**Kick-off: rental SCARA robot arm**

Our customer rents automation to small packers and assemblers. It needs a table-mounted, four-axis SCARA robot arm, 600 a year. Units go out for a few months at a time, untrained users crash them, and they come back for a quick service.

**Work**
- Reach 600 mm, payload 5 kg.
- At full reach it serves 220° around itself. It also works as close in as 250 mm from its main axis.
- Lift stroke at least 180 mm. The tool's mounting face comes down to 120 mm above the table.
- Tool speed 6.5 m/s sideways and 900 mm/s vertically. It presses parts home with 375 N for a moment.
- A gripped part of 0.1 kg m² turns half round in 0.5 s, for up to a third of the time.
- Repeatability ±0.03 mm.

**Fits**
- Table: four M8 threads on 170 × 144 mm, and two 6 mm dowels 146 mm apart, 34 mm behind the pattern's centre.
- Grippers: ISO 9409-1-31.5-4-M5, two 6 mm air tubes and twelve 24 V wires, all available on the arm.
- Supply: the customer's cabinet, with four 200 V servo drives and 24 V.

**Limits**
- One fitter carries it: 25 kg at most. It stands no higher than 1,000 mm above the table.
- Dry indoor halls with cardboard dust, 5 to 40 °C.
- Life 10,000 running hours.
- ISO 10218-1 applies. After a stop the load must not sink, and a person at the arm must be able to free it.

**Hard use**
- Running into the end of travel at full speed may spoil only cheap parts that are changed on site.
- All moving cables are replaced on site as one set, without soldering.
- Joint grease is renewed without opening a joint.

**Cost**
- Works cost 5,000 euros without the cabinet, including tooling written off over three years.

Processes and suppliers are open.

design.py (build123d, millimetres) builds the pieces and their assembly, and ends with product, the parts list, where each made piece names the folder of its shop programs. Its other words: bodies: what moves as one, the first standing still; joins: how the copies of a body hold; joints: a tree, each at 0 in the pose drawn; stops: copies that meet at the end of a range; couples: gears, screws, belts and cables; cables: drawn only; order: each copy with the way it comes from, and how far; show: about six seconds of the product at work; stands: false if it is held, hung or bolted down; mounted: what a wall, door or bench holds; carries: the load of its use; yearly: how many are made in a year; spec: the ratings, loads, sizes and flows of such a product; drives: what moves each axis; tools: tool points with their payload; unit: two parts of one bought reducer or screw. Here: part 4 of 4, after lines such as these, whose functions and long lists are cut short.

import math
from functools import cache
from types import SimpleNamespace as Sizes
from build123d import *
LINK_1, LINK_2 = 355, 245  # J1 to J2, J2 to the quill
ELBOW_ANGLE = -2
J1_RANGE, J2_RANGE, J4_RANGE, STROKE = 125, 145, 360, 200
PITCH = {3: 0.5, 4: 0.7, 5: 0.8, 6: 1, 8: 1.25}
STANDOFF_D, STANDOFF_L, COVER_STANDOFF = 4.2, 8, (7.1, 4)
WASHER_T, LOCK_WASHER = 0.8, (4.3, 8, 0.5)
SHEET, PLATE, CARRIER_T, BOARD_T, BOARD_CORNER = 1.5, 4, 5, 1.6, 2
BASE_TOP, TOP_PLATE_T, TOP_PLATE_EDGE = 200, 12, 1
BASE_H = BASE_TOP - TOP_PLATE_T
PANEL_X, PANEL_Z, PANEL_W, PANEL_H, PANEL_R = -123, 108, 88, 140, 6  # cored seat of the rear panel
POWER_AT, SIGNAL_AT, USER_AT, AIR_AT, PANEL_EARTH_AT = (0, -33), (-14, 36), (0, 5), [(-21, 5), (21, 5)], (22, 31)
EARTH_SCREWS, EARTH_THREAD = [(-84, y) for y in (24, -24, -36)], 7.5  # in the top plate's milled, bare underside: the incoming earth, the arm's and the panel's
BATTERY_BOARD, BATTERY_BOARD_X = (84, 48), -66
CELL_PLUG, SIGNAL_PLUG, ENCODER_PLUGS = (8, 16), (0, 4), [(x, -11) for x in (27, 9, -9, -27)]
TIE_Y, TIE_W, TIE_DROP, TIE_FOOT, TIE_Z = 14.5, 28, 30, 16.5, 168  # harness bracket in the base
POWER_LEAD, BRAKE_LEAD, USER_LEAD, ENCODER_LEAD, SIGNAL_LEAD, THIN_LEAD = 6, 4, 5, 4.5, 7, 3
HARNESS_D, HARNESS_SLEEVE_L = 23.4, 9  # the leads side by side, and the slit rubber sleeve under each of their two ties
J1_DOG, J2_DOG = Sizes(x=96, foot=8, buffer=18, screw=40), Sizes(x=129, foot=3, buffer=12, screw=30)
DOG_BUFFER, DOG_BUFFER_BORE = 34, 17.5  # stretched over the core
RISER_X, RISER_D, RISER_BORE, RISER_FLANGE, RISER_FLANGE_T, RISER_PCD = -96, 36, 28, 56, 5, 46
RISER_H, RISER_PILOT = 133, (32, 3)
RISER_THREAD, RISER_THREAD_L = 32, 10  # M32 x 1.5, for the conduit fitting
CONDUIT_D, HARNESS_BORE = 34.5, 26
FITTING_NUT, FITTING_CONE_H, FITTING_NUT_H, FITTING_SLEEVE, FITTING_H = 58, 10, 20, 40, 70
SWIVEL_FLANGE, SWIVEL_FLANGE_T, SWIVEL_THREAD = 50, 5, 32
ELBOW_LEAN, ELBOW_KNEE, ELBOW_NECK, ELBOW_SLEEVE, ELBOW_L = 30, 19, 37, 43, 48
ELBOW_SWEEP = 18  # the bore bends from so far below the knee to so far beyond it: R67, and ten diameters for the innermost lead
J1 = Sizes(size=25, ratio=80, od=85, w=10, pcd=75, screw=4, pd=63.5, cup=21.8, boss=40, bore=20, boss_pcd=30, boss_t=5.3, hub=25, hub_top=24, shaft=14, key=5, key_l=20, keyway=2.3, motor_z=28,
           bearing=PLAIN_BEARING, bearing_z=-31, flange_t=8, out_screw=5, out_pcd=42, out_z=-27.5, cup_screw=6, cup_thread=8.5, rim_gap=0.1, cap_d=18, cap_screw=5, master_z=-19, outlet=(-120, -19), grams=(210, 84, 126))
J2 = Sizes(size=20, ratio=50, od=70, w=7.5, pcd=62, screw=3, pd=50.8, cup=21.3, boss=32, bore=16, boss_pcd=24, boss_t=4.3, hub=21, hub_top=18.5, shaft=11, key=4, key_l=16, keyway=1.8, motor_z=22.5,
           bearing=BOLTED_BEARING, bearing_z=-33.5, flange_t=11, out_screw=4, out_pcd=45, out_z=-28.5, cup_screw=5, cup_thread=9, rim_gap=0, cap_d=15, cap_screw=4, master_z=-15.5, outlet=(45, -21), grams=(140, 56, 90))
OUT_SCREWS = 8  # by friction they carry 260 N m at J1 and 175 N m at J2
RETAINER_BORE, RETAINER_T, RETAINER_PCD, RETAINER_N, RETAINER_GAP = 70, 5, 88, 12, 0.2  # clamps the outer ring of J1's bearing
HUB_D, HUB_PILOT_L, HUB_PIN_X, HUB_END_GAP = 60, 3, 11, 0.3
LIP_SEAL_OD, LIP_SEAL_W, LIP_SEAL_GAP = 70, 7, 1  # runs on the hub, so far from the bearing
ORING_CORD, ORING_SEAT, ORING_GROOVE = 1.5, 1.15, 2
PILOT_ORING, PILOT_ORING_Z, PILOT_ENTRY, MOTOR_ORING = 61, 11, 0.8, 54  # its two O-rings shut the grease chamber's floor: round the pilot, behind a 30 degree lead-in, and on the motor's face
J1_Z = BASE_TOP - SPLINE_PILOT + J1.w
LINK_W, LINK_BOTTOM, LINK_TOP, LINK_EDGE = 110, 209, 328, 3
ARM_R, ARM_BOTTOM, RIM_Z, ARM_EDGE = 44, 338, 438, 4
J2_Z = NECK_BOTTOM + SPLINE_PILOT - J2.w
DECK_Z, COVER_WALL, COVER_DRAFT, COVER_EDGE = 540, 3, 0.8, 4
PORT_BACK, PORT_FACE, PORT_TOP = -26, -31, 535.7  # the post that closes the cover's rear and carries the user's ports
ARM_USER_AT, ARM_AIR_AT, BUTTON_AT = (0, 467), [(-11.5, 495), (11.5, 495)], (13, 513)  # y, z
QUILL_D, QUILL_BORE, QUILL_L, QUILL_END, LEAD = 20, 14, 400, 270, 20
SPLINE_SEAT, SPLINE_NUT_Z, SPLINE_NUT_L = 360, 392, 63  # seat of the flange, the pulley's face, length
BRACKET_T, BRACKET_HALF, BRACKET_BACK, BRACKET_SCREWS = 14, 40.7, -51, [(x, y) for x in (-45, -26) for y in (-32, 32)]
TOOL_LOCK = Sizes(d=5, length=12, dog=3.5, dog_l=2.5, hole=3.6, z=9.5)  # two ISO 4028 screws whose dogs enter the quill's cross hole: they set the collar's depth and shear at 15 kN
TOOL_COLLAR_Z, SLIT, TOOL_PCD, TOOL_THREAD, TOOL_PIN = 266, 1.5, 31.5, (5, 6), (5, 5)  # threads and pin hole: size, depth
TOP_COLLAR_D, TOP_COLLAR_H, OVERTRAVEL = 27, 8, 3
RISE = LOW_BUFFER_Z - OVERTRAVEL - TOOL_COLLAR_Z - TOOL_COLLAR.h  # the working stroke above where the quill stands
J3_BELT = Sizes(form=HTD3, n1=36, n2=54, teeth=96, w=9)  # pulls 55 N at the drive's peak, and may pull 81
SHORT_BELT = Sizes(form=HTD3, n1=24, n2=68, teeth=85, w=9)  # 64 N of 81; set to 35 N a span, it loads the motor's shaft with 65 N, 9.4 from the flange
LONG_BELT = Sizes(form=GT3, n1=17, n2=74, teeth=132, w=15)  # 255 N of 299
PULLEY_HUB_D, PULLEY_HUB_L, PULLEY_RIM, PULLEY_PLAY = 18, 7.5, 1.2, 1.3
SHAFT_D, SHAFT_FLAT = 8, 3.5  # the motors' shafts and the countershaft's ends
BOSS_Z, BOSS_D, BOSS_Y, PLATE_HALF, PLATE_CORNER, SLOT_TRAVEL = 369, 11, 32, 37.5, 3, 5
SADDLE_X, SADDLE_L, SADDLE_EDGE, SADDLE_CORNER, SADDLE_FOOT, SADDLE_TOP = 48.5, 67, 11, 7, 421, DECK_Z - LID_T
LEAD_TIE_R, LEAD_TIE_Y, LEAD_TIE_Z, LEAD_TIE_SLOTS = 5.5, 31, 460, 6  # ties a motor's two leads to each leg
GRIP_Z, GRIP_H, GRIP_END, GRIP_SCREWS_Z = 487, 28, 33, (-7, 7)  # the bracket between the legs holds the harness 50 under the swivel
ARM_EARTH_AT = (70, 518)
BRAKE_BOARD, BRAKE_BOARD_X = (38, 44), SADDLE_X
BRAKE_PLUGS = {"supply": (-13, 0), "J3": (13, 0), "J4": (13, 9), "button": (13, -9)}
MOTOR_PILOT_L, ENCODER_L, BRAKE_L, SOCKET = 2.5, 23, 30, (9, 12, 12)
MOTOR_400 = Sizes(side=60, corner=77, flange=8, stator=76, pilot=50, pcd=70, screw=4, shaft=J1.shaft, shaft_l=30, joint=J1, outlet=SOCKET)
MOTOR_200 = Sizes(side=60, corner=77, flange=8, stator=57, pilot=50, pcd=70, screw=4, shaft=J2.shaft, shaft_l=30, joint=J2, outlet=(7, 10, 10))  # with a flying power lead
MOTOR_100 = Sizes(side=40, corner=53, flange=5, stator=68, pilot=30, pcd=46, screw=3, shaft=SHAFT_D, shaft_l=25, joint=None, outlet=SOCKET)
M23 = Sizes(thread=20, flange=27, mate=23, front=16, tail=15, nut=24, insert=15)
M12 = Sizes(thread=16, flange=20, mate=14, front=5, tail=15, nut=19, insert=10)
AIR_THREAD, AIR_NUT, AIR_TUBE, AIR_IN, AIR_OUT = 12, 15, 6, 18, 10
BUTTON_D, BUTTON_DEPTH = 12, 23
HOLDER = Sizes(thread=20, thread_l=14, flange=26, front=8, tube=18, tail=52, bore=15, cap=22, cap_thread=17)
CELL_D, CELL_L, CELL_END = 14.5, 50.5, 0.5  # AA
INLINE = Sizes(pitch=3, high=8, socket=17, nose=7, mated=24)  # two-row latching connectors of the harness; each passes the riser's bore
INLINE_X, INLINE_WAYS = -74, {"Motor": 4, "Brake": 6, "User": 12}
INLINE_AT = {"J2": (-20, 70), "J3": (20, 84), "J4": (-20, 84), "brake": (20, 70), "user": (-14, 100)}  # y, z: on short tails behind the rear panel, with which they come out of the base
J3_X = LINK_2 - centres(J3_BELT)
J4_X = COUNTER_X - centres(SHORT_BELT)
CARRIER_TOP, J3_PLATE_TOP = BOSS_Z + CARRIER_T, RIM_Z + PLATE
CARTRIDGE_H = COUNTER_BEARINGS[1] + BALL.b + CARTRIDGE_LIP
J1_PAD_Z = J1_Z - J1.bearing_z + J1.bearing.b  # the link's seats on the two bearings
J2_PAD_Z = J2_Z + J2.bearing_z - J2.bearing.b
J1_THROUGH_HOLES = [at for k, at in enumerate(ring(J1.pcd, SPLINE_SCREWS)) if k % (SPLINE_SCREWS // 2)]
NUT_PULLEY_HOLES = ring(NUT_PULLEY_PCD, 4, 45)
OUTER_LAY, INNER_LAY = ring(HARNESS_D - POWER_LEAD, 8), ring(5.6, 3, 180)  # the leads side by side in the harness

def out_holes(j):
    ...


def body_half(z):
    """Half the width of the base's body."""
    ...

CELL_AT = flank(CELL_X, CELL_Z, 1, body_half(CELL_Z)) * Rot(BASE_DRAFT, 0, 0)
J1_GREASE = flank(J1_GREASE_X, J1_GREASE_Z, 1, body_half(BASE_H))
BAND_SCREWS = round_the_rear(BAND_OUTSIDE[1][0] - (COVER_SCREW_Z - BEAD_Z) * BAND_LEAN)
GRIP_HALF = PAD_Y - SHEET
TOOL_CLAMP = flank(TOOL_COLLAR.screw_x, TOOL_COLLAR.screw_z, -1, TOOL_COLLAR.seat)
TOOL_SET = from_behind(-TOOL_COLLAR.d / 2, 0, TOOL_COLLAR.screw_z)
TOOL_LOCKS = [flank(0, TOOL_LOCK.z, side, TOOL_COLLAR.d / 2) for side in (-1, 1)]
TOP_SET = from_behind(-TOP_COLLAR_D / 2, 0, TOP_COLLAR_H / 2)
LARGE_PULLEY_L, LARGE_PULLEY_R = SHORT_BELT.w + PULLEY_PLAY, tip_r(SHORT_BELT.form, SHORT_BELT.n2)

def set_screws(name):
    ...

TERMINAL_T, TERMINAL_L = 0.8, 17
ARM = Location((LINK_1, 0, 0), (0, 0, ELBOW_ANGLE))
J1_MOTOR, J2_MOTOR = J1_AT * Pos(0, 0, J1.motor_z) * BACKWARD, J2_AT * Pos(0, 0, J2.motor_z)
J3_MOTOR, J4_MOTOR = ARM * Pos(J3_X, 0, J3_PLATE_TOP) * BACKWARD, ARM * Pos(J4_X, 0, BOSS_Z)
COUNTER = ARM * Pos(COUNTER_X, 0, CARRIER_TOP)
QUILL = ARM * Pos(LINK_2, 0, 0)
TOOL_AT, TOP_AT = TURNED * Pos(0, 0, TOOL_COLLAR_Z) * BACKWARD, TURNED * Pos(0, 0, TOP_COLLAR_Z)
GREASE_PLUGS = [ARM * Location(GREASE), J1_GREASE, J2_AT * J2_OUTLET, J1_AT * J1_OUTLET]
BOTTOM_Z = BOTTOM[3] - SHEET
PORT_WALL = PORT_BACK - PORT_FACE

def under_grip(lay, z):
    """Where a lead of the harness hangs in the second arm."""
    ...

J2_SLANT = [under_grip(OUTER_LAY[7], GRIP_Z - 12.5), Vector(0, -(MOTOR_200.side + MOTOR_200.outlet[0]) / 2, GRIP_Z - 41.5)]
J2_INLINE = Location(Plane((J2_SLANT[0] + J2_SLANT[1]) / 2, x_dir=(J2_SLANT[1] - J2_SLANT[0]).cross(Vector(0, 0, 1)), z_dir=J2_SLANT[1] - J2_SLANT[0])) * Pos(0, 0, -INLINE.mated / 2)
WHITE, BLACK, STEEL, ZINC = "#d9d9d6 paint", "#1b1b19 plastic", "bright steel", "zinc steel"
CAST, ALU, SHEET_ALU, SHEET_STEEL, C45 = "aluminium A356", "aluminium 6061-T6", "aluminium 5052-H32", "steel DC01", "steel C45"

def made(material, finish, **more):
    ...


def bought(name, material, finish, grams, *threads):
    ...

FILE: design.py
def thread(male, d, pitch, start, end):
    return {"male": male, "d": d, "pitch": pitch, "from": list(start), "to": list(end)}


def nut(d, pitch, high):
    return thread(False, d, pitch, (0, 0, 0), (0, 0, high))


def joint_pieces(axis, j, m, watts, torque, grams):
    reducer = f"strain wave reducer, cup component set {j.size}, {j.ratio} to 1, {torque} N m, wave generator with Oldham coupling, long hub with bore {j.shaft}"
    motor = f"AC servo motor {watts} W 200 V, {watts / 314:.2f} N m, 60 flange, shaft seal, absolute encoder" + ("" if m.outlet is SOCKET else ", flying power lead")
    return {
        f"{axis} housing": made(ALU, "aluminium"), f"{axis} hub": made(C45, "blackened steel"), f"{axis} end cap": made(C45, "blackened steel"),
        f"{axis} circular spline": bought(reducer, "cast iron", "grey steel", j.grams[0]),
        f"{axis} flexspline": bought(reducer, "alloy steel", STEEL, j.grams[1]),
        f"{axis} wave generator": bought(reducer, "bearing steel", STEEL, j.grams[2]),
        f"{axis} stator": bought(motor, "aluminium", "black paint", grams[0]),
        f"{axis} rotor": bought(motor, "steel", STEEL, grams[1], thread(False, j.cap_screw, PITCH[j.cap_screw], (0, 0, -m.shaft_l), (0, 0, 11 - m.shaft_l))),
        f"{axis} encoder": bought(motor, "plastic", "dark red plastic", 70),
        f"{axis} key": bought(f"parallel key DIN6885 A {j.key} x {j.key} x {j.key_l}, steel C45", "steel C45", STEEL, round(j.key * j.key * j.key_l * 0.0075, 1)),
        f"{axis} O-ring": {"bought": f"ORING {j.od}x{ORING_CORD}"},
    }


def belt_piece(b):
    name = f"timing belt {b.form.name}, {b.w} wide, endless, {b.teeth * b.form.pitch} long, {b.teeth} teeth"
    return {**bought(name, "rubber", "black rubber", round(b.teeth * b.w * b.form.grams, 1)), "flexible": True}


def pulley_piece(belt, teeth, grams, r=PULLEY_HUB_D / 2, z=-PULLEY_HUB_L / 2, kind=f"flanged, hub {PULLEY_HUB_D}"):
    return bought(f"timing pulley {belt.form.name}, {teeth} teeth, {belt.w} mm belt, bore {SHAFT_D}, {kind}", "aluminium 6061", "aluminium", grams,
                  thread(False, 4, PITCH[4], (SHAFT_D / 2, 0, z), (r, 0, z)), thread(False, 4, PITCH[4], (0, SHAFT_D / 2, z), (0, r, z)))


def dog_buffer_piece(size):
    return bought(f"polyurethane buffer sleeve {DOG_BUFFER} x {DOG_BUFFER_BORE} x {size.buffer}, 95 Shore A", "polyurethane rubber", "black rubber", round(0.75 * size.buffer))


def socket_pieces(use, name, c, grams):
    return {f"{use} socket": bought(name, "brass, nickel plated", "nickel", grams, thread(True, c.thread, 1.5, (0, 0, 0), (0, 0, -c.tail))), f"{use} insert": bought(name, "pa66", "black plastic", grams / 5)}


SCREW_SPLINE = f"ball screw spline {QUILL_D} x {LEAD}, hollow, {QUILL_L} long, flat and cross hole at one end, two rotary nuts, C5"
BOLTED = f"bolted crossed roller bearing {J2.bearing.bore} x {J2.bearing.od} x {J2.bearing.b}, sealed, static 22.3 kN"
PLAIN = f"crossed roller bearing {J1.bearing.bore} x {J1.bearing.od} x {J1.bearing.b}, sealed, 20.9 kN"
POWER_INLET = "circular connector MIL-DTL-5015, box mounting, insert 28-12 with 26 pins, 500 V, 13 A"
CELL_HOLDER = "panel battery holder 1 x AA with screw cap, M20 panel thread"
ARM_SOCKET = "circular connector M12 A, 12 pins, put in from behind the panel, M16 panel thread, 30 V, 1.5 A"
SMALL_SERVO = "AC servo motor 100 W 200 V, 0.32 N m, 40 flange, 24 V holding brake 0.32 N m, absolute encoder"
SWIVEL = "swept swivel elbow fitting M32 for conduit NW29"
THIN_SCREW = bought("extra-low head socket screw M4x8, head 8 x 0.9", "steel", ZINC, 1, thread(True, 4, PITCH[4], (0, 0, 0), (0, 0, -8)))
NUT_THREADS = [thread(False, 5, PITCH[5], (x, y, 0), (x, y, 8)) for x, y in NUT_PULLEY_HOLES]
STANDARD = {
    "Locating pin": "ISO2338 6x24", "Dowel": "ISO2338 5x12", "Tie bracket screw": "ISO4762 M3x6", "Bottom screw": "ISO7380 M4x8", "Standoff": "STANDOFF M3x8", "Board screw": "ISO4762 M3x6", "Panel screw": "ISO7380 M4x8",
    "Power socket screw": "ISO7380 M3x8", "Panel nut": "CLINCH M3", "Earth stud": "STUD M4x12", "Earth nut": "ISO4032 M4", "Earth screw": "ISO4762 M4x8", "Dog screw": f"ISO4762 M8x{J1_DOG.screw}", "Hub pin": "ISO2338 4x16",
    "J1 cup screw": "ISO4762 M6x12", "J1 spline screw": "ISO4762 M4x25", "J1 holding screw": "ISO4762 M4x20", "J1 bearing screw": "ISO10642 M3x12", "J1 output screw": "ISO4762 M5x30", "J1 end screw": "ISO4762 M5x12",
    "J1 motor screw": "ISO4762 M4x14", "J2 motor screw": "ISO4762 M4x16", "Motor flange screw": "ISO4762 M4x16", "Link cover screw": "ISO7380 M3x8", "J2 cup screw": "ISO4762 M5x12", "J2 spline screw": "ISO4762 M3x16",
    "J2 bearing screw": "ISO4762 M4x60", "J2 hub screw": "ISO4762 M4x12", "J2 output screw": "ISO4762 M4x20", "J2 end screw": "ISO4762 M4x12", "Saddle screw": "ISO10642 M4x12", "Saddle nut": "CLINCH M4",
    "Deck nut": "CLINCH M3", "Cover standoff": "STANDOFF M4x4", "Port post screw": "ISO10642 M4x16", "Small motor screw": "ISO4762 M3x8", "Plate washer": "ISO7089 M4", "Plate screw": "ISO4762 M4x14",
    "J4 plate screw": "ISO4762 M4x10", "Cartridge screw": "ISO4762 M3x10", "Ball inner ring": "BEARING 6201", "Ball outer ring": "BEARING 6201", "Set screw": "ISO4026 M4x4", "Ring screw": "ISO4762 M4x12",
    "Pulley screw": "ISO4762 M5x16", "Bracket pin": "ISO2338 4x16", "Bracket screw": "ISO4762 M4x25", "Tool collar screw": "ISO4762 M3x10", "Top collar screw": "ISO4026 M3x4", "Tool set screw": "ISO4026 M4x10",
    "J2 dog screw": f"ISO4762 M8x{J2_DOG.screw}", "Housing pin": "ISO2338 4x16", "Belt cover screw": "ISO7380 M3x6", "Harness bracket nut": "CLINCH M4", "Pilot O-ring": f"ORING {PILOT_ORING}x{ORING_CORD}",
    "Motor O-ring": f"ORING {MOTOR_ORING}x{ORING_CORD}",
}
PIECES = {
    "Base": made(CAST, WHITE), "Top plate": made(ALU, WHITE), "Link": made(CAST, WHITE), "Arm frame": made(CAST, WHITE), "Cover": made("ABS V0", "#dededb plastic"), "Band": made("ABS", "#4663c8 plastic"),
    "Riser": made(ALU, "#1b1b19 paint"), "Post sleeve": made("stainless steel 303", "stainless steel"), "Tie bracket": made(SHEET_STEEL, ZINC), "Bottom cover": made(SHEET_STEEL, ZINC),
    "Rear panel": made(SHEET_STEEL, ZINC), "Link cover": made(SHEET_ALU, WHITE), "Conduit plate": made(SHEET_ALU, WHITE), "Saddle": made(SHEET_STEEL, ZINC), "Motor flange": made(ALU, "aluminium"),
    "Battery board": made("FR4", "green"), "Brake board": made("FR4", "green"), "Motor plate": made("mild steel S235", ZINC), "Countershaft plate": made("mild steel S235", ZINC),
    "Cartridge": made(ALU, "aluminium"), "Bearing spacer": made(ALU, "aluminium"), "Countershaft": made(C45, STEEL), "Spline pulley": made(ALU, "aluminium"), "Screw pulley": made(ALU, "aluminium"), "Nut bracket": made(ALU, "aluminium"),
    "Tool collar": made(C45, "blackened steel"), "Top collar": made(C45, "blackened steel"), "Buffer": made("rubber NBR", "black rubber"),
    "Stop dog": made(C45, "blackened steel"), "J1 retainer": made("mild steel S235", ZINC), "Port post": made(ALU, WHITE),
    **joint_pieces("J1", J1, MOTOR_400, 400, 63, (830, 300)), **joint_pieces("J2", J2, MOTOR_200, 200, 25, (560, 190)),
    "J2 dog": made(C45, "blackened steel"), "J4 motor plate": made("mild steel S235", ZINC), "Harness bracket": made(SHEET_STEEL, ZINC), "Belt cover": made(SHEET_ALU, WHITE),
    "J1 bearing outer ring": bought(PLAIN, "bearing steel", "ground steel", 150), "J1 bearing inner ring": bought(PLAIN, "bearing steel", "ground steel", 120),
    "Bearing outer ring": bought(BOLTED, "bearing steel", "ground steel", 371),
    "Bearing inner ring": bought(BOLTED, "bearing steel", "ground steel", 249, *[thread(False, 4, PITCH[4], (x, y, 0), (x, y, J2.bearing.b)) for x, y in out_holes(J2)]),
    "Lip seal": bought(f"rotary shaft seal {HUB_D} x {LIP_SEAL_OD} x {LIP_SEAL_W}, type A, nbr", "rubber NBR", "black rubber", 12),
    "Dog buffer": dog_buffer_piece(J1_DOG), "J2 dog buffer": dog_buffer_piece(J2_DOG),
    "Tool lock screw": bought(f"set screw with long dog point ISO 4028 M{TOOL_LOCK.d}x{TOOL_LOCK.length}, 45H", "alloy steel", "blackened steel", 1.2,
                              thread(True, TOOL_LOCK.d, PITCH[TOOL_LOCK.d], (0, 0, 0), (0, 0, TOOL_LOCK.dog_l - TOOL_LOCK.length))),
    "Circlip": bought("shaft circlip DIN 471 20 x 1.2, groove 19 x 1.3", "spring steel", "blackened steel", 1.3),
    **{f"{axis} {part}": bought(SMALL_SERVO, material, finish, grams) for axis in ("J3", "J4")
       for part, material, finish, grams in (("stator", "aluminium", "black paint", 320), ("rotor", "steel", STEEL, 105), ("brake", "steel", "grey steel", 210), ("encoder", "plastic", "dark red plastic", 45))},
    "Quill": bought(SCREW_SPLINE, "bearing steel", "grey steel", 460),
    "Spline nut": bought(SCREW_SPLINE, "bearing steel", STEEL, 420, *NUT_THREADS), "Spline ring": bought(SCREW_SPLINE, "bearing steel", "grey steel", 220),
    "Screw nut": bought(SCREW_SPLINE, "bearing steel", STEEL, 300, *NUT_THREADS), "Screw ring": bought(SCREW_SPLINE, "bearing steel", "grey steel", 230),
    "J3 belt": belt_piece(J3_BELT), "Short belt": belt_piece(SHORT_BELT), "Long belt": belt_piece(LONG_BELT),
    "J3 motor pulley": pulley_piece(J3_BELT, J3_BELT.n1, 32), "J4 motor pulley": pulley_piece(SHORT_BELT, SHORT_BELT.n1, 15),
    "Large counter pulley": pulley_piece(SHORT_BELT, SHORT_BELT.n2, 85, LARGE_PULLEY_R, -LARGE_PULLEY_L / 2, "plain"), "Small counter pulley": pulley_piece(LONG_BELT, LONG_BELT.n1, 11),
    "Base fitting": bought("straight swivel fitting M32 for conduit NW29", "PA6", BLACK, 75, thread(True, RISER_THREAD, 1.5, (0, 0, 0), (0, 0, -RISER_THREAD_L))),
    "Swivel flange": bought(SWIVEL, "PA6", BLACK, 10, thread(True, SWIVEL_THREAD, 1.5, (0, 0, 0), (0, 0, -9))), "Swivel elbow": bought(SWIVEL, "PA6", BLACK, 55),
    "Harness sleeve": bought(f"slit rubber cable sleeve {HARNESS_D} x {2 * TIE_Y:g} x {HARNESS_SLEEVE_L}", "rubber NBR", "black rubber", 2.5),
    **{f"{use} lead {half}": bought(f"in-line connector, {INLINE.pitch} mm pitch, {ways} ways, keyed and latching, 600 V, 8.5 A", "pa66", "black plastic", round(0.3 * ways, 1))
       for use, ways in INLINE_WAYS.items() for half in ("socket", "plug")},
    "Swivel nut": bought("hex lock nut M32x1.5, 36 across flats, 4 high", "brass", "nickel", 12, nut(SWIVEL_THREAD, 1.5, 4)),
    "Power socket": bought(POWER_INLET, "aluminium", "nickel", 55), "Power insert": bought(POWER_INLET, "pa66", "black plastic", 45),
    "Cell holder": bought(CELL_HOLDER, "pa66", "black plastic", 12, thread(True, HOLDER.thread, 1.5, (0, 0, 0), (0, 0, -HOLDER.thread_l)), thread(False, HOLDER.cap_thread, 1, (0, 0, HOLDER.front), (0, 0, 0))),
    "Cell cap": bought(CELL_HOLDER, "pa66", "black plastic", 4, thread(True, HOLDER.cap_thread, 1, (0, 0, HOLDER.front), (0, 0, CELL_END))),
    "Backup cell": bought("primary cell ER14505, AA, 3.6 V, 2.4 Ah", "steel", "violet plastic", 18),
    **socket_pieces("Signal", "circular connector M23, 17 pins, panel, 125 V, 7 A", M23, 40),
    **socket_pieces("User", "circular connector M12 A, 12 pins, M16 panel thread, 30 V, 1.5 A", M12, 18),
    "Arm user socket": bought(ARM_SOCKET, "brass, nickel plated", "nickel", 18, thread(True, M12.thread, 1.5, (0, 0, -PORT_WALL), (0, 0, M12.front))),
    "Arm user insert": bought(ARM_SOCKET, "pa66", "black plastic", 3.6),
    "Socket nut": bought("hex lock nut M20x1.5, 24 across flats, 3 high", "brass", "nickel", 5, nut(M23.thread, 1.5, 3)),
    "User nut": bought("hex lock nut M16x1.5, 19 across flats, 2.8 high", "brass", "nickel", 3, nut(M12.thread, 1.5, 2.8)),
    "Air union": bought("push-in bulkhead union M12x1 for 6 mm tube, 10 bar", "brass", "nickel", 16, thread(True, AIR_THREAD, 1, (0, 0, 0), (0, 0, 3 - AIR_IN))),
    "Air nut": bought("hex lock nut M12x1, 15 across flats, 2.5 high", "brass", "nickel", 2, nut(AIR_THREAD, 1, 2.5)),
    "Brake button": bought("panel push button 12 mm, momentary, flush, 24 V 2 A", "stainless steel 304", "stainless steel", 6, thread(True, BUTTON_D, 0.75, (0, 0, 0), (0, 0, -12))),
    "Button nut": bought("hex nut M12x0.75, 14 across flats, 3 high", "brass", "nickel", 1, nut(BUTTON_D, 0.75, 3)),
    "Earth terminal": bought("crimp ring terminal M4, 0.5-1.5 mm2", "copper, tinned", "tin", 0.7), "Cable tie": {**bought("cable tie, band 3.6 x 140", "PA6", "black plastic", 0.5), "flexible": True},
    "Earth washer": bought("serrated lock washer DIN 6798 A 4.3", "spring steel", ZINC, 0.15), "Lead tie": {**bought("cable tie, band 3.6 x 100", "PA6", "black plastic", 0.4), "flexible": True},
    "Cover screw": THIN_SCREW, "Harness bracket screw": THIN_SCREW,
    "Top plate screw": {"bought": "ISO4762 M5x16", "finish": "stainless steel"}, "Post screw": {"bought": "ISO4762 M8x55", "finish": "stainless steel"}, "Riser screw": {"bought": "ISO7380 M4x12", "finish": "blackened steel"},
    "Deck screw": {"bought": "ISO7380 M3x8", "finish": "stainless steel"}, "Grease plug": {"bought": "ISO4026 M5x6", "finish": "blackened steel"},
    **{name: {"bought": size} for name, size in STANDARD.items()},
}
for name, piece in PIECES.items():
    if "bought" not in piece:
        piece["folder"] = name.lower().replace(" ", "_")


def some(name, last, first=1):
    return [f"{name}-{k}" for k in range(first, last + 1)]


def one(*names):
    return [f"{name}-1" for name in names]


# ---------------------------------------------------------------- cables
DOWNWARD, UPWARD, FORWARD, REARWARD = (0, 0, -1), (0, 0, 1), (1, 0, 0), (-1, 0, 0)
BEND = 3.1  # radius of a fixed lead's bends, in diameters
PANEL_BACK = PANEL_X - SHEET + M23.tail + 3  # where the leads end on sockets and unions
LEAN = math.radians(ELBOW_LEAN)


def in_elbow(length):
    """So far along the elbow's sleeve from its knee."""
    return "elbow fitting", (LINK_1 - length * math.sin(LEAN), DECK_Z + ELBOW_KNEE + length * math.cos(LEAN)), (math.sin(LEAN), -math.cos(LEAN))


ARCH = [("base", (RISER_X, BASE_TOP + RISER_H + FITTING_H), (0, 1)), ("base", (-55, 612), (0.38, 1)), ("first link", (128, 772), (1, 0)), in_elbow(ELBOW_L)]  # body, x and z, heading
TRUNK = [*ARCH, in_elbow(ELBOW_SWEEP), ("second arm", (LINK_1, DECK_Z + ELBOW_KNEE - ELBOW_SWEEP), (0, -1))]


def along(way, lay=(0, 0)):
    points = []
    for body, (x, z), (dx, dz) in way:
        dx, dz = dx / math.hypot(dx, dz), dz / math.hypot(dx, dz)
        points.append([body, [x + lay[0] * dz, lay[1], z - lay[0] * dx], [dx, 0, dz]])
    return points


def bent(d, corners):
    """Points and headings of a lead that runs straight from corner to corner and bends round each."""
    corners = [Vector(at) for at in corners]
    ways = [(b - a).normalized() for a, b in zip(corners, corners[1:])]
    points = [(corners[0], ways[0])]
    for at, before, after in zip(corners[1:], ways, ways[1:]):
        reach = BEND * d * math.tan(math.radians(before.get_angle(after)) / 2)
        points += [(at - before * reach, before), (at + after * reach, after)]
    points = [point for point, following in zip(points, [*points[1:], (corners[-1], None)]) if (point[0] - following[0]).length > 0.1]
    return [*points, (corners[-1], ways[-1])]


def lead(d, finish, base=(), lay=None, arm=()):
    """Its corners in the base, its place in the harness, and its corners in the second arm."""
    through = [["base", list(at), list(way)] for at, way in bent(d, base)] if base else []
    through += along(TRUNK, lay) if lay else []
    through += [["second arm", list((ARM * Pos(at)).position), list(way.rotate(Axis.Z, ELBOW_ANGLE))] for at, way in bent(d, arm)] if arm else []
    return {"d": d, "finish": finish, "through": through}


def from_panel(at, dy=0, dz=0, straight=8):
    return [(PANEL_BACK + run, dy - at[0], PANEL_Z + at[1] + dz) for run in (0, straight)]


def tail(name, at, dy=0, dz=0):
    """From a socket of the rear panel to an in-line socket."""
    return [*from_panel(at, dy, dz), *[(INLINE_X - run, *INLINE_AT[name]) for run in (8, 0)]]


def from_plug(name):
    return [(INLINE_X + INLINE.mated + run, *INLINE_AT[name]) for run in (0, 9)]


def to_riser(lay, z):
    return [(RISER_X + lay[0], lay[1], level) for level in (z, TIE_Z)]


def looped(start, lay, lane, out, front, back, high, low=None):
    """Out to a lane beside the J1 motor, forward, up, back and into the riser: the slack that lets the rear panel come out."""
    low = low or start[-1][2]
    return [*start, (out, lane, low), (front, lane, low), (front, lane, high), (back, lane, high), *to_riser(lay, high)]


def on_battery_board(plug, z):
    return [(BATTERY_BOARD_X + plug[0], plug[1], level) for level in (BOTTOM_Z + STANDOFF_L + BOARD_T, z)]


def from_board(plug, lay, lane, y, high):
    """From the battery board through a loop under the J1 motor, and up behind it."""
    return [*on_battery_board(plug, 30), (0, lane, 30), (0, lane, 60), (-46, y, 60), (-46, y, high), *to_riser(lay, high)]


def from_earth(screw, run=11):
    return [(screw[0] + TERMINAL_L + x, screw[1], BASE_H - LOCK_WASHER[2] - 2.2) for x in (0, run)]


def from_grip(lay, z):
    return [under_grip(lay, level) for level in (GRIP_Z, z)]


def through_tie(lay, side, dz, back, front):
    """From the harness bracket along a leg of the saddle."""
    return [*from_grip(lay, LEAD_TIE_Z + dz), *[(x, side * LEAD_TIE_Y, LEAD_TIE_Z + dz) for x in (back, front)]]


def to_union(lay, port):
    """The air tubes leave the harness above its bracket."""
    return [under_grip(lay, DECK_Z - 4), under_grip(lay, DECK_Z - 9), (17.5, *port), (PORT_END, *port)]


def on_brake_board(plug, z):
    return [(BRAKE_BOARD_X + BRAKE_PLUGS[plug][0], -BRAKE_PLUGS[plug][1], level) for level in (SADDLE_TOP - STANDOFF_L - BOARD_T, z)]


POWER, SIGNAL, AIR, GREY, EARTH = "orange plastic", "green plastic", "blue plastic", "grey plastic", "yellow plastic"
J1_FLANGE, J2_TOP = J1_Z - J1.motor_z, J2_Z + J2.motor_z + MOTOR_200.stator
J3_BACK, J3_TOP, J4_TOP = J3_X - MOTOR_100.side / 2 - SOCKET[0], J3_PLATE_TOP + MOTOR_100.stator, BOSS_Z + MOTOR_100.stator
J4_SOCKET_X, PORT_END, ENCODER_PLUG = J4_X + (MOTOR_100.side + SOCKET[0]) / 2, PORT_FACE + AIR_IN, BRAKE_L + ENCODER_L + 3.5
J1_SOCKET_X, ENCODER_X, CELL_TAIL = -(MOTOR_400.side + SOCKET[0]) / 2, MOTOR_400.side / 2 - 12, (CELL_AT * Pos(0, 0, -HOLDER.tail)).position
STUD_TAIL = (PANEL_X + 2.2, -PANEL_EARTH_AT[0], PANEL_Z + PANEL_EARTH_AT[1] + TERMINAL_L)
CABLES = [
    {"d": CONDUIT_D, "finish": BLACK, "through": along(ARCH)},
    # in the base
    lead(POWER_LEAD, POWER, [*from_panel(POWER_AT, 0, -12, 12), (-55, -42, 46), (20, -42, 46), (20, 16, 46), (J1_SOCKET_X, 16, 46), *[(J1_SOCKET_X, 0, J1_FLANGE - MOTOR_400.stator - run) for run in (8, 0)]]),
    *[lead(d, finish, tail(name, POWER_AT, dy, dz)) for name, d, finish, dy, dz in (("J2", POWER_LEAD, POWER, -10, -3), ("J3", POWER_LEAD, POWER, 9, 6), ("J4", POWER_LEAD, POWER, -9, 6), ("brake", BRAKE_LEAD, GREY, 10, -3))],
    lead(USER_LEAD, GREY, tail("user", USER_AT)),
    lead(SIGNAL_LEAD, SIGNAL, [*from_panel(SIGNAL_AT, straight=12), (-78, 25, 134), (-50, 35, 156), (38, 35, 156), (38, 35, 36), *on_battery_board(SIGNAL_PLUG, 36)[::-1]]),
    lead(THIN_LEAD, "red plastic", [CELL_TAIL, CELL_TAIL + Vector(0, -11, 0), (-104, 0, 44), (-104, 46, 24), (-50, 46, 24), *on_battery_board(CELL_PLUG, 24)[::-1]]),
    lead(ENCODER_LEAD, SIGNAL, [*on_battery_board(ENCODER_PLUGS[0], 28), (42, 14, 28), (42, 14, 58), *[(-ENCODER_X, 0, z) for z in (58, J1_FLANGE - MOTOR_400.stator - ENCODER_L - 7)]]),
    lead(THIN_LEAD, EARTH, [*from_earth(EARTH_SCREWS[0]), (-56, 14, 160), (-56, 14, 120), (-30, 35, 120), (-2, 35, 120), (-2, 35, 97), (-40, 35, 97), *from_panel(POWER_AT, 0, 12)[::-1]]),
    lead(THIN_LEAD, EARTH, [*from_earth(EARTH_SCREWS[2], 6), (-48, -38, 174), (10, -45, 174), (10, -45, 154), (-60, -45, 154), (-85, STUD_TAIL[1], 165.5), (*STUD_TAIL[:2], 165.5), STUD_TAIL]),
    # the harness
    lead(POWER_LEAD, POWER, looped(from_plug("J2"), OUTER_LAY[7], -35, -14, 14, -40, 143), OUTER_LAY[7], [under_grip(OUTER_LAY[7], GRIP_Z), J2_SLANT[0], J2_INLINE.position]),
    lead(POWER_LEAD, POWER, looped(from_plug("J3"), OUTER_LAY[3], 42, -16, 20, -55, 126), OUTER_LAY[3], [*through_tie(OUTER_LAY[3], 1, -2.3, 30, 85), *[(J3_BACK - run, 0, J3_TOP - 6) for run in (22, 0)]]),
    lead(POWER_LEAD, POWER, looped(from_plug("J4"), OUTER_LAY[5], -42, -16, 20, -55, 126), OUTER_LAY[5],
         [*through_tie(OUTER_LAY[5], -1, -2.3, 30, 60), *[(J4_SOCKET_X, y, J4_TOP - 6) for y in (-LEAD_TIE_Y, -SOCKET[1] / 2)]]),
    lead(BRAKE_LEAD, GREY, looped(from_plug("brake"), OUTER_LAY[1], 35, -14, 14, -40, 143), OUTER_LAY[1], [*from_grip(OUTER_LAY[1], 446), (15, 12, 446), *on_brake_board("supply", 446)[::-1]]),
    lead(USER_LEAD, GREY, looped(from_plug("user"), INNER_LAY[0], -35, -28, 2, -45, 135), INNER_LAY[0], [*from_grip(INNER_LAY[0], ARM_USER_AT[1]), (PORT_END, *ARM_USER_AT)]),
    lead(ENCODER_LEAD, SIGNAL, from_board(ENCODER_PLUGS[1], OUTER_LAY[4], -18, 8, 124), OUTER_LAY[4], [*from_grip(OUTER_LAY[4], 460), *[(ENCODER_X, 0, z) for z in (440, J2_TOP + ENCODER_L + 7)]]),
    lead(ENCODER_LEAD, SIGNAL, from_board(ENCODER_PLUGS[2], INNER_LAY[2], -24, 2.5, 146), INNER_LAY[2],
         [*through_tie(INNER_LAY[2], 1, 3.1, 0, 68), (118, 9, 538), *[(x, 0, J3_TOP + ENCODER_PLUG) for x in (145, J3_X + 2)]]),
    lead(ENCODER_LEAD, SIGNAL, from_board(ENCODER_PLUGS[3], INNER_LAY[1], -30, -3, 146), INNER_LAY[1],
         [*through_tie(INNER_LAY[1], -1, 3.1, 24, J4_X + 8), *[(J4_X + 8, y, J4_TOP + ENCODER_PLUG) for y in (-LEAD_TIE_Y, -SOCKET[1] / 2)]]),
    *[lead(AIR_TUBE, AIR, looped(from_panel(inlet, straight=14), lay, side * 50, -55, 20, -72, 145, 100), lay, to_union(lay, port))
      for inlet, lay, side, port in ((AIR_AT[1], OUTER_LAY[6], -1, ARM_AIR_AT[0]), (AIR_AT[0], OUTER_LAY[2], 1, ARM_AIR_AT[1]))],
    lead(THIN_LEAD, EARTH, [*from_earth(EARTH_SCREWS[1]), (-56, -10, 153), *to_riser(OUTER_LAY[0], 153)], OUTER_LAY[0],
         [*from_grip(OUTER_LAY[0], 473), (-15, 24, 473), (-15, 24, 505), *[(x, GRIP_HALF - 2.2, ARM_EARTH_AT[1]) for x in (30, ARM_EARTH_AT[0] - TERMINAL_L)]]),
    # in the second arm
    lead(POWER_LEAD, POWER, arm=[(J2_INLINE * Pos(0, 0, INLINE.mated)).position, J2_SLANT[1], (0, J2_SLANT[1].Y, J2_TOP)]),
    lead(THIN_LEAD, GREY, arm=[*on_brake_board("J3", 513), *[(J3_BACK - run, 0, J3_TOP + BRAKE_L - 6) for run in (12, 0)]]),
    lead(THIN_LEAD, GREY, arm=[*on_brake_board("J4", 505), *[(J4_SOCKET_X, 0, z) for z in (505, J4_TOP + BRAKE_L)]]),
    lead(THIN_LEAD, GREY, arm=[*on_brake_board("button", 510), (6, 22, 512), *[(PORT_FACE + BUTTON_DEPTH + run, BUTTON_AT[0], BUTTON_AT[1] + 2.5) for run in (4, 0)]]),
]


# ---------------------------------------------------------------- order of assembly
def put(copies, way=None, travel=60, **more):
    return {"put": [copies] if isinstance(copies, str) else copies, **({"from": list(way), "travel": travel} if way else {}), **more}


def group(name, way, travel, *steps):
    return [{"group": name, "steps": list(steps)}, put("@" + name, way, travel)]


def heading(place, way=UPWARD):
    return (Location((0, 0, 0), place.orientation) * Pos(*way)).position


def pulley_steps(name, first, way):
    copy = {"J3": "J3 motor pulley-1", "J4": "J4 motor pulley-1", "large": "Large counter pulley-1", "small": "Small counter pulley-1"}[name]
    return [put(copy, way, 40), *[put(f"Set screw-{first + k}", heading(at), 35) for k, at in enumerate(set_screws(name))]]


def saddle_steps(half, inward):
    leg_parts, deck_nuts, standoffs = SADDLE_PARTS[half]
    return [put(half), put(leg_parts, inward, 15), put(deck_nuts, DOWNWARD, 130), put(standoffs, UPWARD)]


NEAR, FAR, BEHIND = heading(ARM, (0, -1, 0)), heading(ARM, (0, 1, 0)), heading(ARM, REARWARD)
SADDLE_PARTS = {"Saddle-1": (some("Saddle nut", 4, 3) + some("Cover standoff", 4, 3), ["Deck nut-2", "Deck nut-4"], ["Standoff-5", "Standoff-7"]),
                "Saddle-2": (some("Saddle nut", 2) + some("Cover standoff", 2), ["Deck nut-1", "Deck nut-3"], ["Standoff-6", "Standoff-8"])}
ORDER = [  # "wound": an endless belt is looped over its pulleys while their plate is loose; the plate is then drawn back and screwed down
    put("Base-1"), put(one("Locating pin") + some("Dowel", 2), UPWARD, 200), put("Top plate-1", UPWARD), put(some("Top plate screw", 4), UPWARD), put("Grease plug-2", heading(J1_GREASE), 15),

    *group("shoulder", UPWARD, 120, put("Link-1"),
           *group("J1 output bearing", DOWNWARD, 80, put("J1 housing-1"), put("Lip seal-1", UPWARD), put(one("J1 bearing outer ring", "J1 bearing inner ring"), UPWARD), put("J1 retainer-1", UPWARD),
                  put(some("J1 bearing screw", RETAINER_N), UPWARD), *group("J1 pinned hub", DOWNWARD, 80, put("J1 hub-1"), put("Hub pin-1", UPWARD))),
           put(some("J1 output screw", OUT_SCREWS), DOWNWARD, 80), put("J1 flexspline-1", DOWNWARD), put(some("J1 cup screw", 8), DOWNWARD),
           put("J1 circular spline-1", DOWNWARD), put(some("J1 holding screw", 2), DOWNWARD), put("J1 O-ring-1", DOWNWARD), put("Grease plug-4", heading(GREASE_PLUGS[3]), 20)),
    put(some("J1 spline screw", len(J1_THROUGH_HOLES)), DOWNWARD, 230),
    *group("J1 motor", DOWNWARD, 240, put(one("J1 stator", "J1 rotor", "J1 encoder")), *group("sealed flange", UPWARD, 60, put("Motor flange-1"), put("Motor O-ring-1", DOWNWARD), put("Pilot O-ring-1", UPWARD)),
           put(some("J1 motor screw", 4), DOWNWARD, 130), put("J1 key-1", REARWARD, 15), put("J1 wave generator-1", UPWARD), put("J1 end cap-1", UPWARD), put("J1 end screw-1", UPWARD)),
    put(some("Motor flange screw", 4), DOWNWARD, 210),
    *group("second arm", UPWARD, 120, put("Arm frame-1"), put(some("Bracket pin", 2), UPWARD), put("J2 circular spline-1", DOWNWARD), put(some("J2 spline screw", 12), DOWNWARD), put("J2 O-ring-1", DOWNWARD),
           *group("J2 output", DOWNWARD, 80, put("J2 hub-1"), put("Hub pin-2", DOWNWARD), put(one("Bearing outer ring", "Bearing inner ring"), DOWNWARD), put(some("J2 hub screw", OUT_SCREWS), UPWARD),
                  put("J2 flexspline-1", UPWARD), put(some("J2 cup screw", 8), UPWARD),
                  *group("J2 sealed housing", UPWARD, 60, put("J2 housing-1"), put("Lip seal-2", DOWNWARD), put("Housing pin-1", UPWARD), put("Grease plug-3", heading(GREASE_PLUGS[2]), 15))),
           put(some("J2 bearing screw", 8), DOWNWARD, 80),
           *group("J2 motor", UPWARD, 150, put(one("J2 stator", "J2 rotor", "J2 encoder")), put("J2 key-1", heading(ARM, FORWARD), 15), put("J2 wave generator-1", DOWNWARD), put("J2 end cap-1", DOWNWARD), put("J2 end screw-1", DOWNWARD)),
           put(some("J2 motor screw", 4), UPWARD, 130), put("Grease plug-1", heading(GREASE_PLUGS[0]), 15),
           put(one("Spline ring", "Spline nut"), UPWARD, 130), put(some("Ring screw", 6), UPWARD, 100), put("Spline pulley-1", UPWARD), put(some("Pulley screw", 4), UPWARD), put("Buffer-1", DOWNWARD),
           *group("J4 drive", UPWARD, 110, put("Countershaft-1"), put(one("Ball inner ring", "Ball outer ring"), DOWNWARD), put("Bearing spacer-1", UPWARD), put(["Ball inner ring-2", "Ball outer ring-2"], UPWARD),
                  put("Cartridge-1", UPWARD), put("Countershaft plate-1", DOWNWARD), put(some("Cartridge screw", 4), UPWARD), *pulley_steps("large", 5, DOWNWARD), *pulley_steps("small", 7, UPWARD),
                  *group("J4 motor", BEHIND, 60, put(one("J4 stator", "J4 rotor", "J4 brake", "J4 encoder")), put("J4 motor plate-1", DOWNWARD), put(some("Small motor screw", 8, 5), UPWARD, 140), *pulley_steps("J4", 3, DOWNWARD)),
                  put("Short belt-1", in_place="wound"), put(some("Plate washer", 12, 9), DOWNWARD, 40), put(some("J4 plate screw", 4), DOWNWARD, 40)),
           put("Long belt-1", in_place="wound"), put(some("Plate washer", 8, 5), UPWARD, 110), put(some("Plate screw", 8, 5), UPWARD, 110),
           put("Belt cover-1", DOWNWARD, 20), put(some("Belt cover screw", 4), DOWNWARD, 20),
           *group("quill and screw nut", UPWARD, 240, put("Nut bracket-1"), put(one("Screw ring", "Screw nut", "Quill"), UPWARD, 240), put(some("Ring screw", 12, 7), UPWARD, 240), put("Buffer-2", UPWARD, 200),
                  put("Screw pulley-1", DOWNWARD, 200), put(some("Pulley screw", 8, 5), DOWNWARD, 200), put("J3 belt-1", in_place="wound")),
           put(some("Bracket screw", 4), UPWARD),
           {"group": "J3 motor", "steps": [put(one("J3 stator", "J3 rotor", "J3 brake", "J3 encoder")), put("Motor plate-1", DOWNWARD), put(some("Small motor screw", 4), UPWARD, 140), *pulley_steps("J3", 1, DOWNWARD)]},
           put("@J3 motor", path=[list(BEHIND * -3.5), [0, 0, 60]]), put(some("Plate washer", 4), UPWARD, 140), put(some("Plate screw", 4), UPWARD, 140),
           put("Tool collar-1", DOWNWARD), *[put(f"Tool lock screw-{k + 1}", heading(TOOL_AT * at), 20) for k, at in enumerate(TOOL_LOCKS)],
           put("Tool set screw-1", heading(TOOL_AT * TOOL_SET), 20), put("Tool collar screw-1", heading(TOOL_AT * TOOL_CLAMP), 30),
           put("Top collar-1", UPWARD, 40), put("Circlip-1", in_place="opened"), put("Top collar screw-1", heading(TOP_AT * TOP_SET), 20),
           *group("ports", UPWARD, 40, put("Port post-1"), put(["Brake button-1", *some("Air union", 4, 3)], BEHIND, 40),
                  put(["Button nut-1", *some("Air nut", 4, 3)], -BEHIND, 30)),
           put(some("Port post screw", 2), BEHIND, 25),
           *group("saddle", UPWARD, 130, *saddle_steps("Saddle-1", NEAR), put("Earth stud-2", FAR, 20), put("Earth terminal-2", NEAR, 20), put("Earth washer-2", NEAR, 20), put("Earth nut-2", NEAR, 20),
                  put("Brake board-1", DOWNWARD, 130), put(["Board screw-5", "Board screw-7"], DOWNWARD, 130),
                  *group("near half", UPWARD, 130, *saddle_steps("Saddle-2", FAR)), put(["Board screw-6", "Board screw-8"], DOWNWARD, 130),
                  *group("harness bracket", BEHIND, 40, put("Harness bracket-1"), put(some("Harness bracket nut", 2), FAR, 15), put(some("Harness bracket nut", 4, 3), NEAR, 15)),
                  put(some("Harness bracket screw", 2), NEAR, 20), put(some("Harness bracket screw", 4, 3), FAR, 20)),
           put(some("Saddle screw", 2), NEAR, 20), put(some("Saddle screw", 4, 3), FAR, 20)),
    put(some("J2 output screw", OUT_SCREWS), DOWNWARD, 100), put(some("Link cover", 2), DOWNWARD, 20), put(some("Link cover screw", 8), DOWNWARD, 20),
    *[step for dog, buffer in (("Stop dog", "Dog buffer"), ("J2 dog", "J2 dog buffer")) for step in group(dog, DOWNWARD, 30, put(f"{dog}-1"), put(f"{buffer}-1", DOWNWARD, 30))],
    put(one("Dog screw", "J2 dog screw"), DOWNWARD, 50),
    put("Riser-1", UPWARD), put(some("Riser screw", 4), UPWARD, 160), put("Base fitting-1", UPWARD),
    # The finished harness comes in its conduit with the plate; its plugs drop through the riser one by one. It is plugged in and tied while arm and base stand open
    *group("conduit plate", UPWARD, 40, put("Conduit plate-1"), put(one("Swivel flange", "Swivel elbow"), UPWARD, 30), put("Swivel nut-1", DOWNWARD, 20)),
    put(some("Deck screw", 4), UPWARD, 15), put(one("Arm user socket", "Arm user insert"), path=[list(BEHIND * -12), list(FAR * 60)]), put("User nut-2", BEHIND, 30),
    put(["Motor lead socket-4", "Motor lead plug-4"], NEAR, 40),
    put("Tie bracket-1", DOWNWARD, 200), put(some("Tie bracket screw", 2), DOWNWARD, 200), put(some("Harness sleeve", 2), in_place="opened"), put(some("Cable tie", 2) + some("Lead tie", 2), in_place="tied"),
    *[put(some(name, last, last - 2), DOWNWARD, 200) for name, last in (("Earth washer", 8), ("Earth terminal", 5), ("Earth washer", 5), ("Earth screw", 3))],
    put("Cell holder-1", heading(CELL_AT), 70), put("Socket nut-2", path=[list(heading(CELL_AT) * -50), [0, 0, -80]]), put("Backup cell-1", heading(CELL_AT), 70), put("Cell cap-1", heading(CELL_AT), 20),
    *[put([f"{use} lead socket-{k}", f"{use} lead plug-{k}"], REARWARD, 90) for use, k in (("Motor", 1), ("Motor", 2), ("Motor", 3), ("Brake", 1), ("User", 1))],  # mated behind the base, and stowed ahead of the panel
    *group("rear panel", REARWARD, 60, put("Rear panel-1"), put(some("Panel nut", 4), FORWARD, 20),
           put(one("Power socket", "Power insert", "Signal socket", "Signal insert", "User socket", "User insert", "Earth stud") + some("Air union", 2), REARWARD, 40), put(some("Power socket screw", 4), REARWARD, 30),
           put(one("Socket nut", "User nut", "Earth terminal") + some("Air nut", 2), FORWARD, 30), put("Earth washer-1", FORWARD, 30), put("Earth nut-1", FORWARD, 30)),
    put(some("Panel screw", 4), REARWARD, 20),
    *group("bottom", DOWNWARD, 40, put("Bottom cover-1"), put(some("Standoff", 4), DOWNWARD, 20), put("Battery board-1", UPWARD, 20), put(some("Board screw", 4), UPWARD, 20)),
    put(some("Bottom screw", 4), DOWNWARD, 20),
    put("Cover-1", UPWARD, 260), put(some("Cover screw", 3), NEAR, 20), put(some("Cover screw", 6, 4), FAR, 20), put("Band-1", UPWARD, 480),
    *[put(f"Cover screw-{7 + k}", heading(ARM * at), 20) for k, at in enumerate(BAND_SCREWS)],
    put(some("Post sleeve", 3), UPWARD, 40), put(some("Post screw", 3), UPWARD, 70),
]


def dog_stop(x, half):
    """The angle at which a dog, so far from its axis, meets a side so far from the middle."""
    return round(180 - math.degrees(math.asin((half + DOG_BUFFER / 2) / x)), 1)


def hinge(name, carrier, moves, place, **more):
    return {"name": name, "type": "hinge", "on": carrier, "moves": moves, "at": list(place.position), "axis": [0, 0, 1], **more}


def pose(j1, j2, j3, j4, seconds):
    return {"move": {"J1": j1, "J2": j2, "conduit swivel": -j2, "J3": j3, "J4": j4}, "seconds": seconds}


product = {
    "name": "Four-axis SCARA robot, 600 mm, 5 kg",
    "yearly": 600,
    "pieces": PIECES,
    "bodies": {
        "base": one("Base"),
        "first link": [*one("Link", "J1 flexspline", "J1 hub", "J1 bearing inner ring", "J2 flexspline", "J2 hub", "Bearing inner ring", "Stop dog", "Dog buffer", "Dog screw"), *some("Hub pin", 2),
                       *[copy for name in ("J1 cup screw", "J1 output screw", "J2 cup screw", "J2 hub screw", "J2 output screw", "Link cover screw") for copy in some(name, 8)], *some("Link cover", 2), "Post sleeve-3", "Post screw-3"],
        "second arm": [*one("Arm frame", "J2 housing", "J2 circular spline", "J2 O-ring", "Bearing outer ring", "J2 stator", "J2 encoder", "Grease plug", "Cover", "Band", "Port post", "Brake board", "Brake button", "Button nut",
                            "Conduit plate", "Swivel flange", "Swivel nut", "J3 stator", "J3 brake", "J3 encoder", "J4 stator", "J4 brake", "J4 encoder", "Countershaft plate", "Cartridge", "J3 belt", "Short belt", "Long belt",
                            "Spline ring", "Screw ring", "Nut bracket", "Bearing spacer", "J2 dog", "J2 dog buffer", "J2 dog screw", "Housing pin", "Belt cover", "Harness bracket", "Motor plate", "J4 motor plate"),
                       *[f"{name}-2" for name in ("Lip seal", "User nut", "Earth stud", "Earth terminal", "Earth washer", "Earth nut", "Harness sleeve", "Cable tie")],
                       *one("Arm user socket", "Arm user insert"), "Grease plug-3", "Motor lead socket-4", "Motor lead plug-4", *some("Belt cover screw", 4), *some("Harness bracket nut", 4), *some("Harness bracket screw", 4),
                       *some("J2 spline screw", 12), *some("J2 bearing screw", 8), *some("J2 motor screw", 4), *some("Cover screw", 8), *some("Cover standoff", 4), *some("Saddle", 2), *some("Saddle screw", 4),
                       *some("Saddle nut", 4), *some("Deck nut", 4), *some("Deck screw", 4), *some("Standoff", 8, 5), *some("Board screw", 8, 5), *some("Air union", 4, 3), *some("Air nut", 4, 3), *some("Lead tie", 2),
                       *some("Port post screw", 2), *some("Small motor screw", 8), *some("Plate washer", 12), *some("Plate screw", 8), *some("J4 plate screw", 4), *some("Cartridge screw", 4),
                       *some("Ball outer ring", 2), *some("Ring screw", 12), *some("Bracket pin", 2), *some("Bracket screw", 4)],
        "spline nut": one("Spline nut", "Spline pulley", "Buffer") + some("Pulley screw", 4),
        "quill": [*one("Quill", "Tool collar", "Top collar", "Tool collar screw", "Top collar screw", "Tool set screw", "Circlip"), *some("Tool lock screw", 2)],
        "screw nut": [*one("Screw nut", "Screw pulley"), *some("Pulley screw", 8, 5), "Buffer-2"],
        "countershaft": one("Countershaft", "Large counter pulley", "Small counter pulley") + some("Ball inner ring", 2) + some("Set screw", 8, 5),
        **{f"{axis} motor shaft": one(f"{axis} rotor", f"{axis} key", f"{axis} wave generator", f"{axis} end cap", f"{axis} end screw") for axis in ("J1", "J2")},
        "J3 motor shaft": one("J3 rotor", "J3 motor pulley") + some("Set screw", 2),
        "J4 motor shaft": one("J4 rotor", "J4 motor pulley") + some("Set screw", 4, 3),
        "elbow fitting": one("Swivel elbow"),
    },
    "joins": [
        *[[pin, "Base-1", "press"] for pin in one("Locating pin") + some("Dowel", 2)], *[[post, "Bottom cover-1", "press"] for post in some("Standoff", 4)], ["Earth stud-1", "Rear panel-1", "press"],
        *[[clinch, "Rear panel-1", "press"] for clinch in some("Panel nut", 4)], *[[pin, "Arm frame-1", "press"] for pin in some("Bracket pin", 2)],
        *[[f"{part}-{k}", f"J{k} {seat}-1", "press"] for k in (1, 2) for part, seat in (("Hub pin", "hub"), ("Lip seal", "housing"))],
        *[[part, half, "press"] for half, parts in SADDLE_PARTS.items() for row in parts for part in row], ["Earth stud-2", "Saddle-1", "press"],
        *[[inner, "Countershaft-1", "press"] for inner in some("Ball inner ring", 2)],
        ["Tool collar-1", "Quill-1", "clamp"], ["Buffer-1", "Spline nut-1", "glue"], ["Buffer-2", "Screw nut-1", "glue"],
        ["Band-1", "Cover-1", "snap"], ["Band-1", "Port post-1", "snap"], *[[f"Lead tie-{k}", f"Saddle-{k}", "tie"] for k in (1, 2)],
        *[[f"Cable tie-{k}", held, "tie"] for k, bracket in ((1, "Tie bracket-1"), (2, "Harness bracket-1")) for held in (bracket, f"Harness sleeve-{k}")],
        ["Dog buffer-1", "Stop dog-1", "press"], ["J2 dog buffer-1", "J2 dog-1", "press"], ["Housing pin-1", "J2 housing-1", "press"], *[[clinch, "Harness bracket-1", "press"] for clinch in some("Harness bracket nut", 4)],
    ],
    "joints": [
        hinge("J1", "base", "first link", Pos(0, 0, J1_PAD_Z - J1.bearing.b / 2), range=[-J1_RANGE, J1_RANGE]),
        hinge("J2", "first link", "second arm", Pos(LINK_1, 0, J2_PAD_Z + J2.bearing.b / 2), range=[-J2_RANGE - ELBOW_ANGLE, J2_RANGE - ELBOW_ANGLE]),
        hinge("J4", "second arm", "spline nut", QUILL * Pos(0, 0, SPLINE_SEAT), range=[-J4_RANGE, J4_RANGE]),
        {**hinge("J3", "spline nut", "quill", QUILL * Pos(0, 0, SPLINE_SEAT), range=[RISE - STROKE, RISE]), "type": "slide"},
        hinge("screw nut", "second arm", "screw nut", QUILL * Pos(0, 0, RIM_Z + BRACKET_T)),
        hinge("countershaft", "second arm", "countershaft", COUNTER * Pos(0, 0, CARTRIDGE_H / 2)),
        hinge("J1 motor", "base", "J1 motor shaft", J1_MOTOR),
        *[hinge(f"{axis} motor", "second arm", f"{axis} motor shaft", at) for axis, at in (("J2", J2_MOTOR), ("J3", J3_MOTOR), ("J4", J4_MOTOR))],
        hinge("conduit swivel", "second arm", "elbow fitting", Pos(LINK_1, 0, DECK_Z + 2), slack=True),
    ],
    "stops": [{"joint": "J3", "at": RISE + OVERTRAVEL, "between": ["Buffer-1", "Tool collar-1"]}, {"joint": "J3", "at": RISE - STROKE - OVERTRAVEL, "between": ["Buffer-2", "Top collar-1"]},
              *[{"joint": "J1", "at": side * dog_stop(J1_DOG.x, body_half(BASE_H)), "between": ["Dog buffer-1", "Top plate-1"]} for side in (-1, 1)],
              *[{"joint": "J2", "at": side * dog_stop(J2_DOG.x, LINK_W / 2) - ELBOW_ANGLE, "between": ["J2 dog buffer-1", "Link-1"]} for side in (-1, 1)]],
    "couples": [
        {"follows": "J1 motor", "drive": "J1", "ratio": -J1.ratio, "between": ["J1 wave generator-1", "J1 flexspline-1"], "unit": True},
        {"follows": "J2 motor", "drive": "J2", "ratio": J2.ratio, "between": ["J2 wave generator-1", "J2 flexspline-1"], "unit": True},
        {"follows": "screw nut", "drive": "J3", "ratio": -360 / LEAD, "between": ["Screw nut-1", "Quill-1"], "unit": True},
        {"follows": "J3 motor", "drive": "screw nut", "between": ["J3 motor pulley-1", "Screw pulley-1"], "belt": "J3 belt-1"},
        {"follows": "countershaft", "drive": "J4", "between": ["Small counter pulley-1", "Spline pulley-1"], "belt": "Long belt-1"},
        {"follows": "J4 motor", "drive": "countershaft", "between": ["J4 motor pulley-1", "Large counter pulley-1"], "belt": "Short belt-1"},
    ],
    "drives": [
        {"joint": "J1", "by": ["J1 stator-1", "J1 rotor-1"], "rated": 63, "peak": 137, "speed": 420},  # 1.27 N m x 80 x 0.7, held to the reducer's rating; 5600 rpm
        {"joint": "J2", "by": ["J2 stator-1", "J2 rotor-1"], "rated": 22, "peak": 56, "speed": 720},  # 0.64 N m x 50 x 0.7; 6000 rpm
        {"joint": "J3", "by": ["J3 stator-1", "J3 rotor-1"], "rated": 125, "peak": 375, "speed": 1100, "brake": True, "with": "J4"},  # 0.32 N m x 1.5 on a lead of 20, x 0.85; 4950 rpm
        {"joint": "J4", "by": ["J4 stator-1", "J4 rotor-1"], "rated": 3.5, "peak": 9, "speed": 2000, "brake": True},  # 0.32 N m x 12.3 x 0.9; 4100 rpm; unbraked, the load would wind the quill down its screw
    ],
    "tools": [{"on": "Tool collar-1", "at": list((QUILL * Pos(0, 0, TOOL_COLLAR_Z)).position), "payload_kg": 5}],
    # The mains breaker, the supplies, the two-channel stop circuit and the servo drives, which trip on a motor's overload, are in the controller's cabinet;
    #   its stop button takes the drives' torque and the brakes' 24 V away.
    # Motor rails, 200 V three-phase from one drive each, through four pins of the power socket (13 A a pin) and an orange, screened 4 x 0.75 mm2 lead whose screen lies on its earth core:
    #   J1 2.4 A rated, 7.2 A peak; J2 1.5 A, 4.6 A; J3 and J4 1.1 A, 3.3 A. With brakes and earth 20 of the 26 pins are wired; the free ones lie round the 24 V pins.
    # 24 V, 0.6 A, through the power socket and a grey three-core lead (steady 24 V, the controller's brake relay, 0 V) to the brake board,
    #   which feeds the J3 and J4 brakes from that relay's contact or, by a fuse and the brake button, from the steady 24 V; each has a grey two-core lead.
    # 5 V, 0.1 A and one data pair for each encoder, from its drive through the signal socket and a green, screened lead to the battery board,
    #   which adds the 3.6 V of the backup cell; a green, screened lead of three twisted pairs runs from there to each of the four encoders.
    #   The screen is unbroken from the signal socket's shell to each encoder's case: it has a pin in every plug of the board, which bonds it to the base through two of its screws.
    #   The cell is changed from outside, under its screw cap, while the controller is on.
    # User wires, 24 V, 0.5 A: a grey twelve-core lead between the two user sockets. Air, 0.59 MPa: two blue 6 mm tubes between the unions.
    # Earth: a yellow lead joins the power socket's earth pin to the top plate's bare underside; two more run from there to the saddle's stud and to the rear panel's.
    #   Each has a screw of its own, and a serrated washer on both sides of its terminal. The first link holds no lead and has no strap.
    # The harness is changed as a unit: in the base it parts at five in-line connectors (8.5 A a pin), three plugs of the battery board, two unions and one earth screw.
    #   The arm's user socket belongs to it and stays on its lead.
    # The leads of the rear panel and of the battery board lie in loops, so that both are wired a hand's breadth from the base. At motors and boards a lead's plug is drawn as its end
    "cables": CABLES,
    "order": ORDER,
    "show": [pose(-55, -60, 0, 0, 1.1), pose(-55, -60, RISE - STROKE + 5, 0, 0.5), pose(-55, -60, RISE - 10, 0, 0.5), pose(75, 95, RISE - 10, 360, 1.6),
             pose(75, 95, RISE - STROKE + 5, 360, 0.5), pose(75, 95, 0, 360, 0.5), pose(0, 0, 0, 0, 1.3)],
    "stands": False,
    "mounted": ["Base-1"],
    "carries": [{"on": one("Tool collar"), "newtons": 50}],
    "spec": {"grams": 21000,
             "volts": 200,
             "loads": [{"on": "Tool collar-1", "newtons": 375, "way": list(UPWARD)}, *[{"joint": axis, "newton_metres": peak} for axis, peak in (("J1", 137), ("J2", 56), ("J4", 9))]]},  # the drives' peaks
}
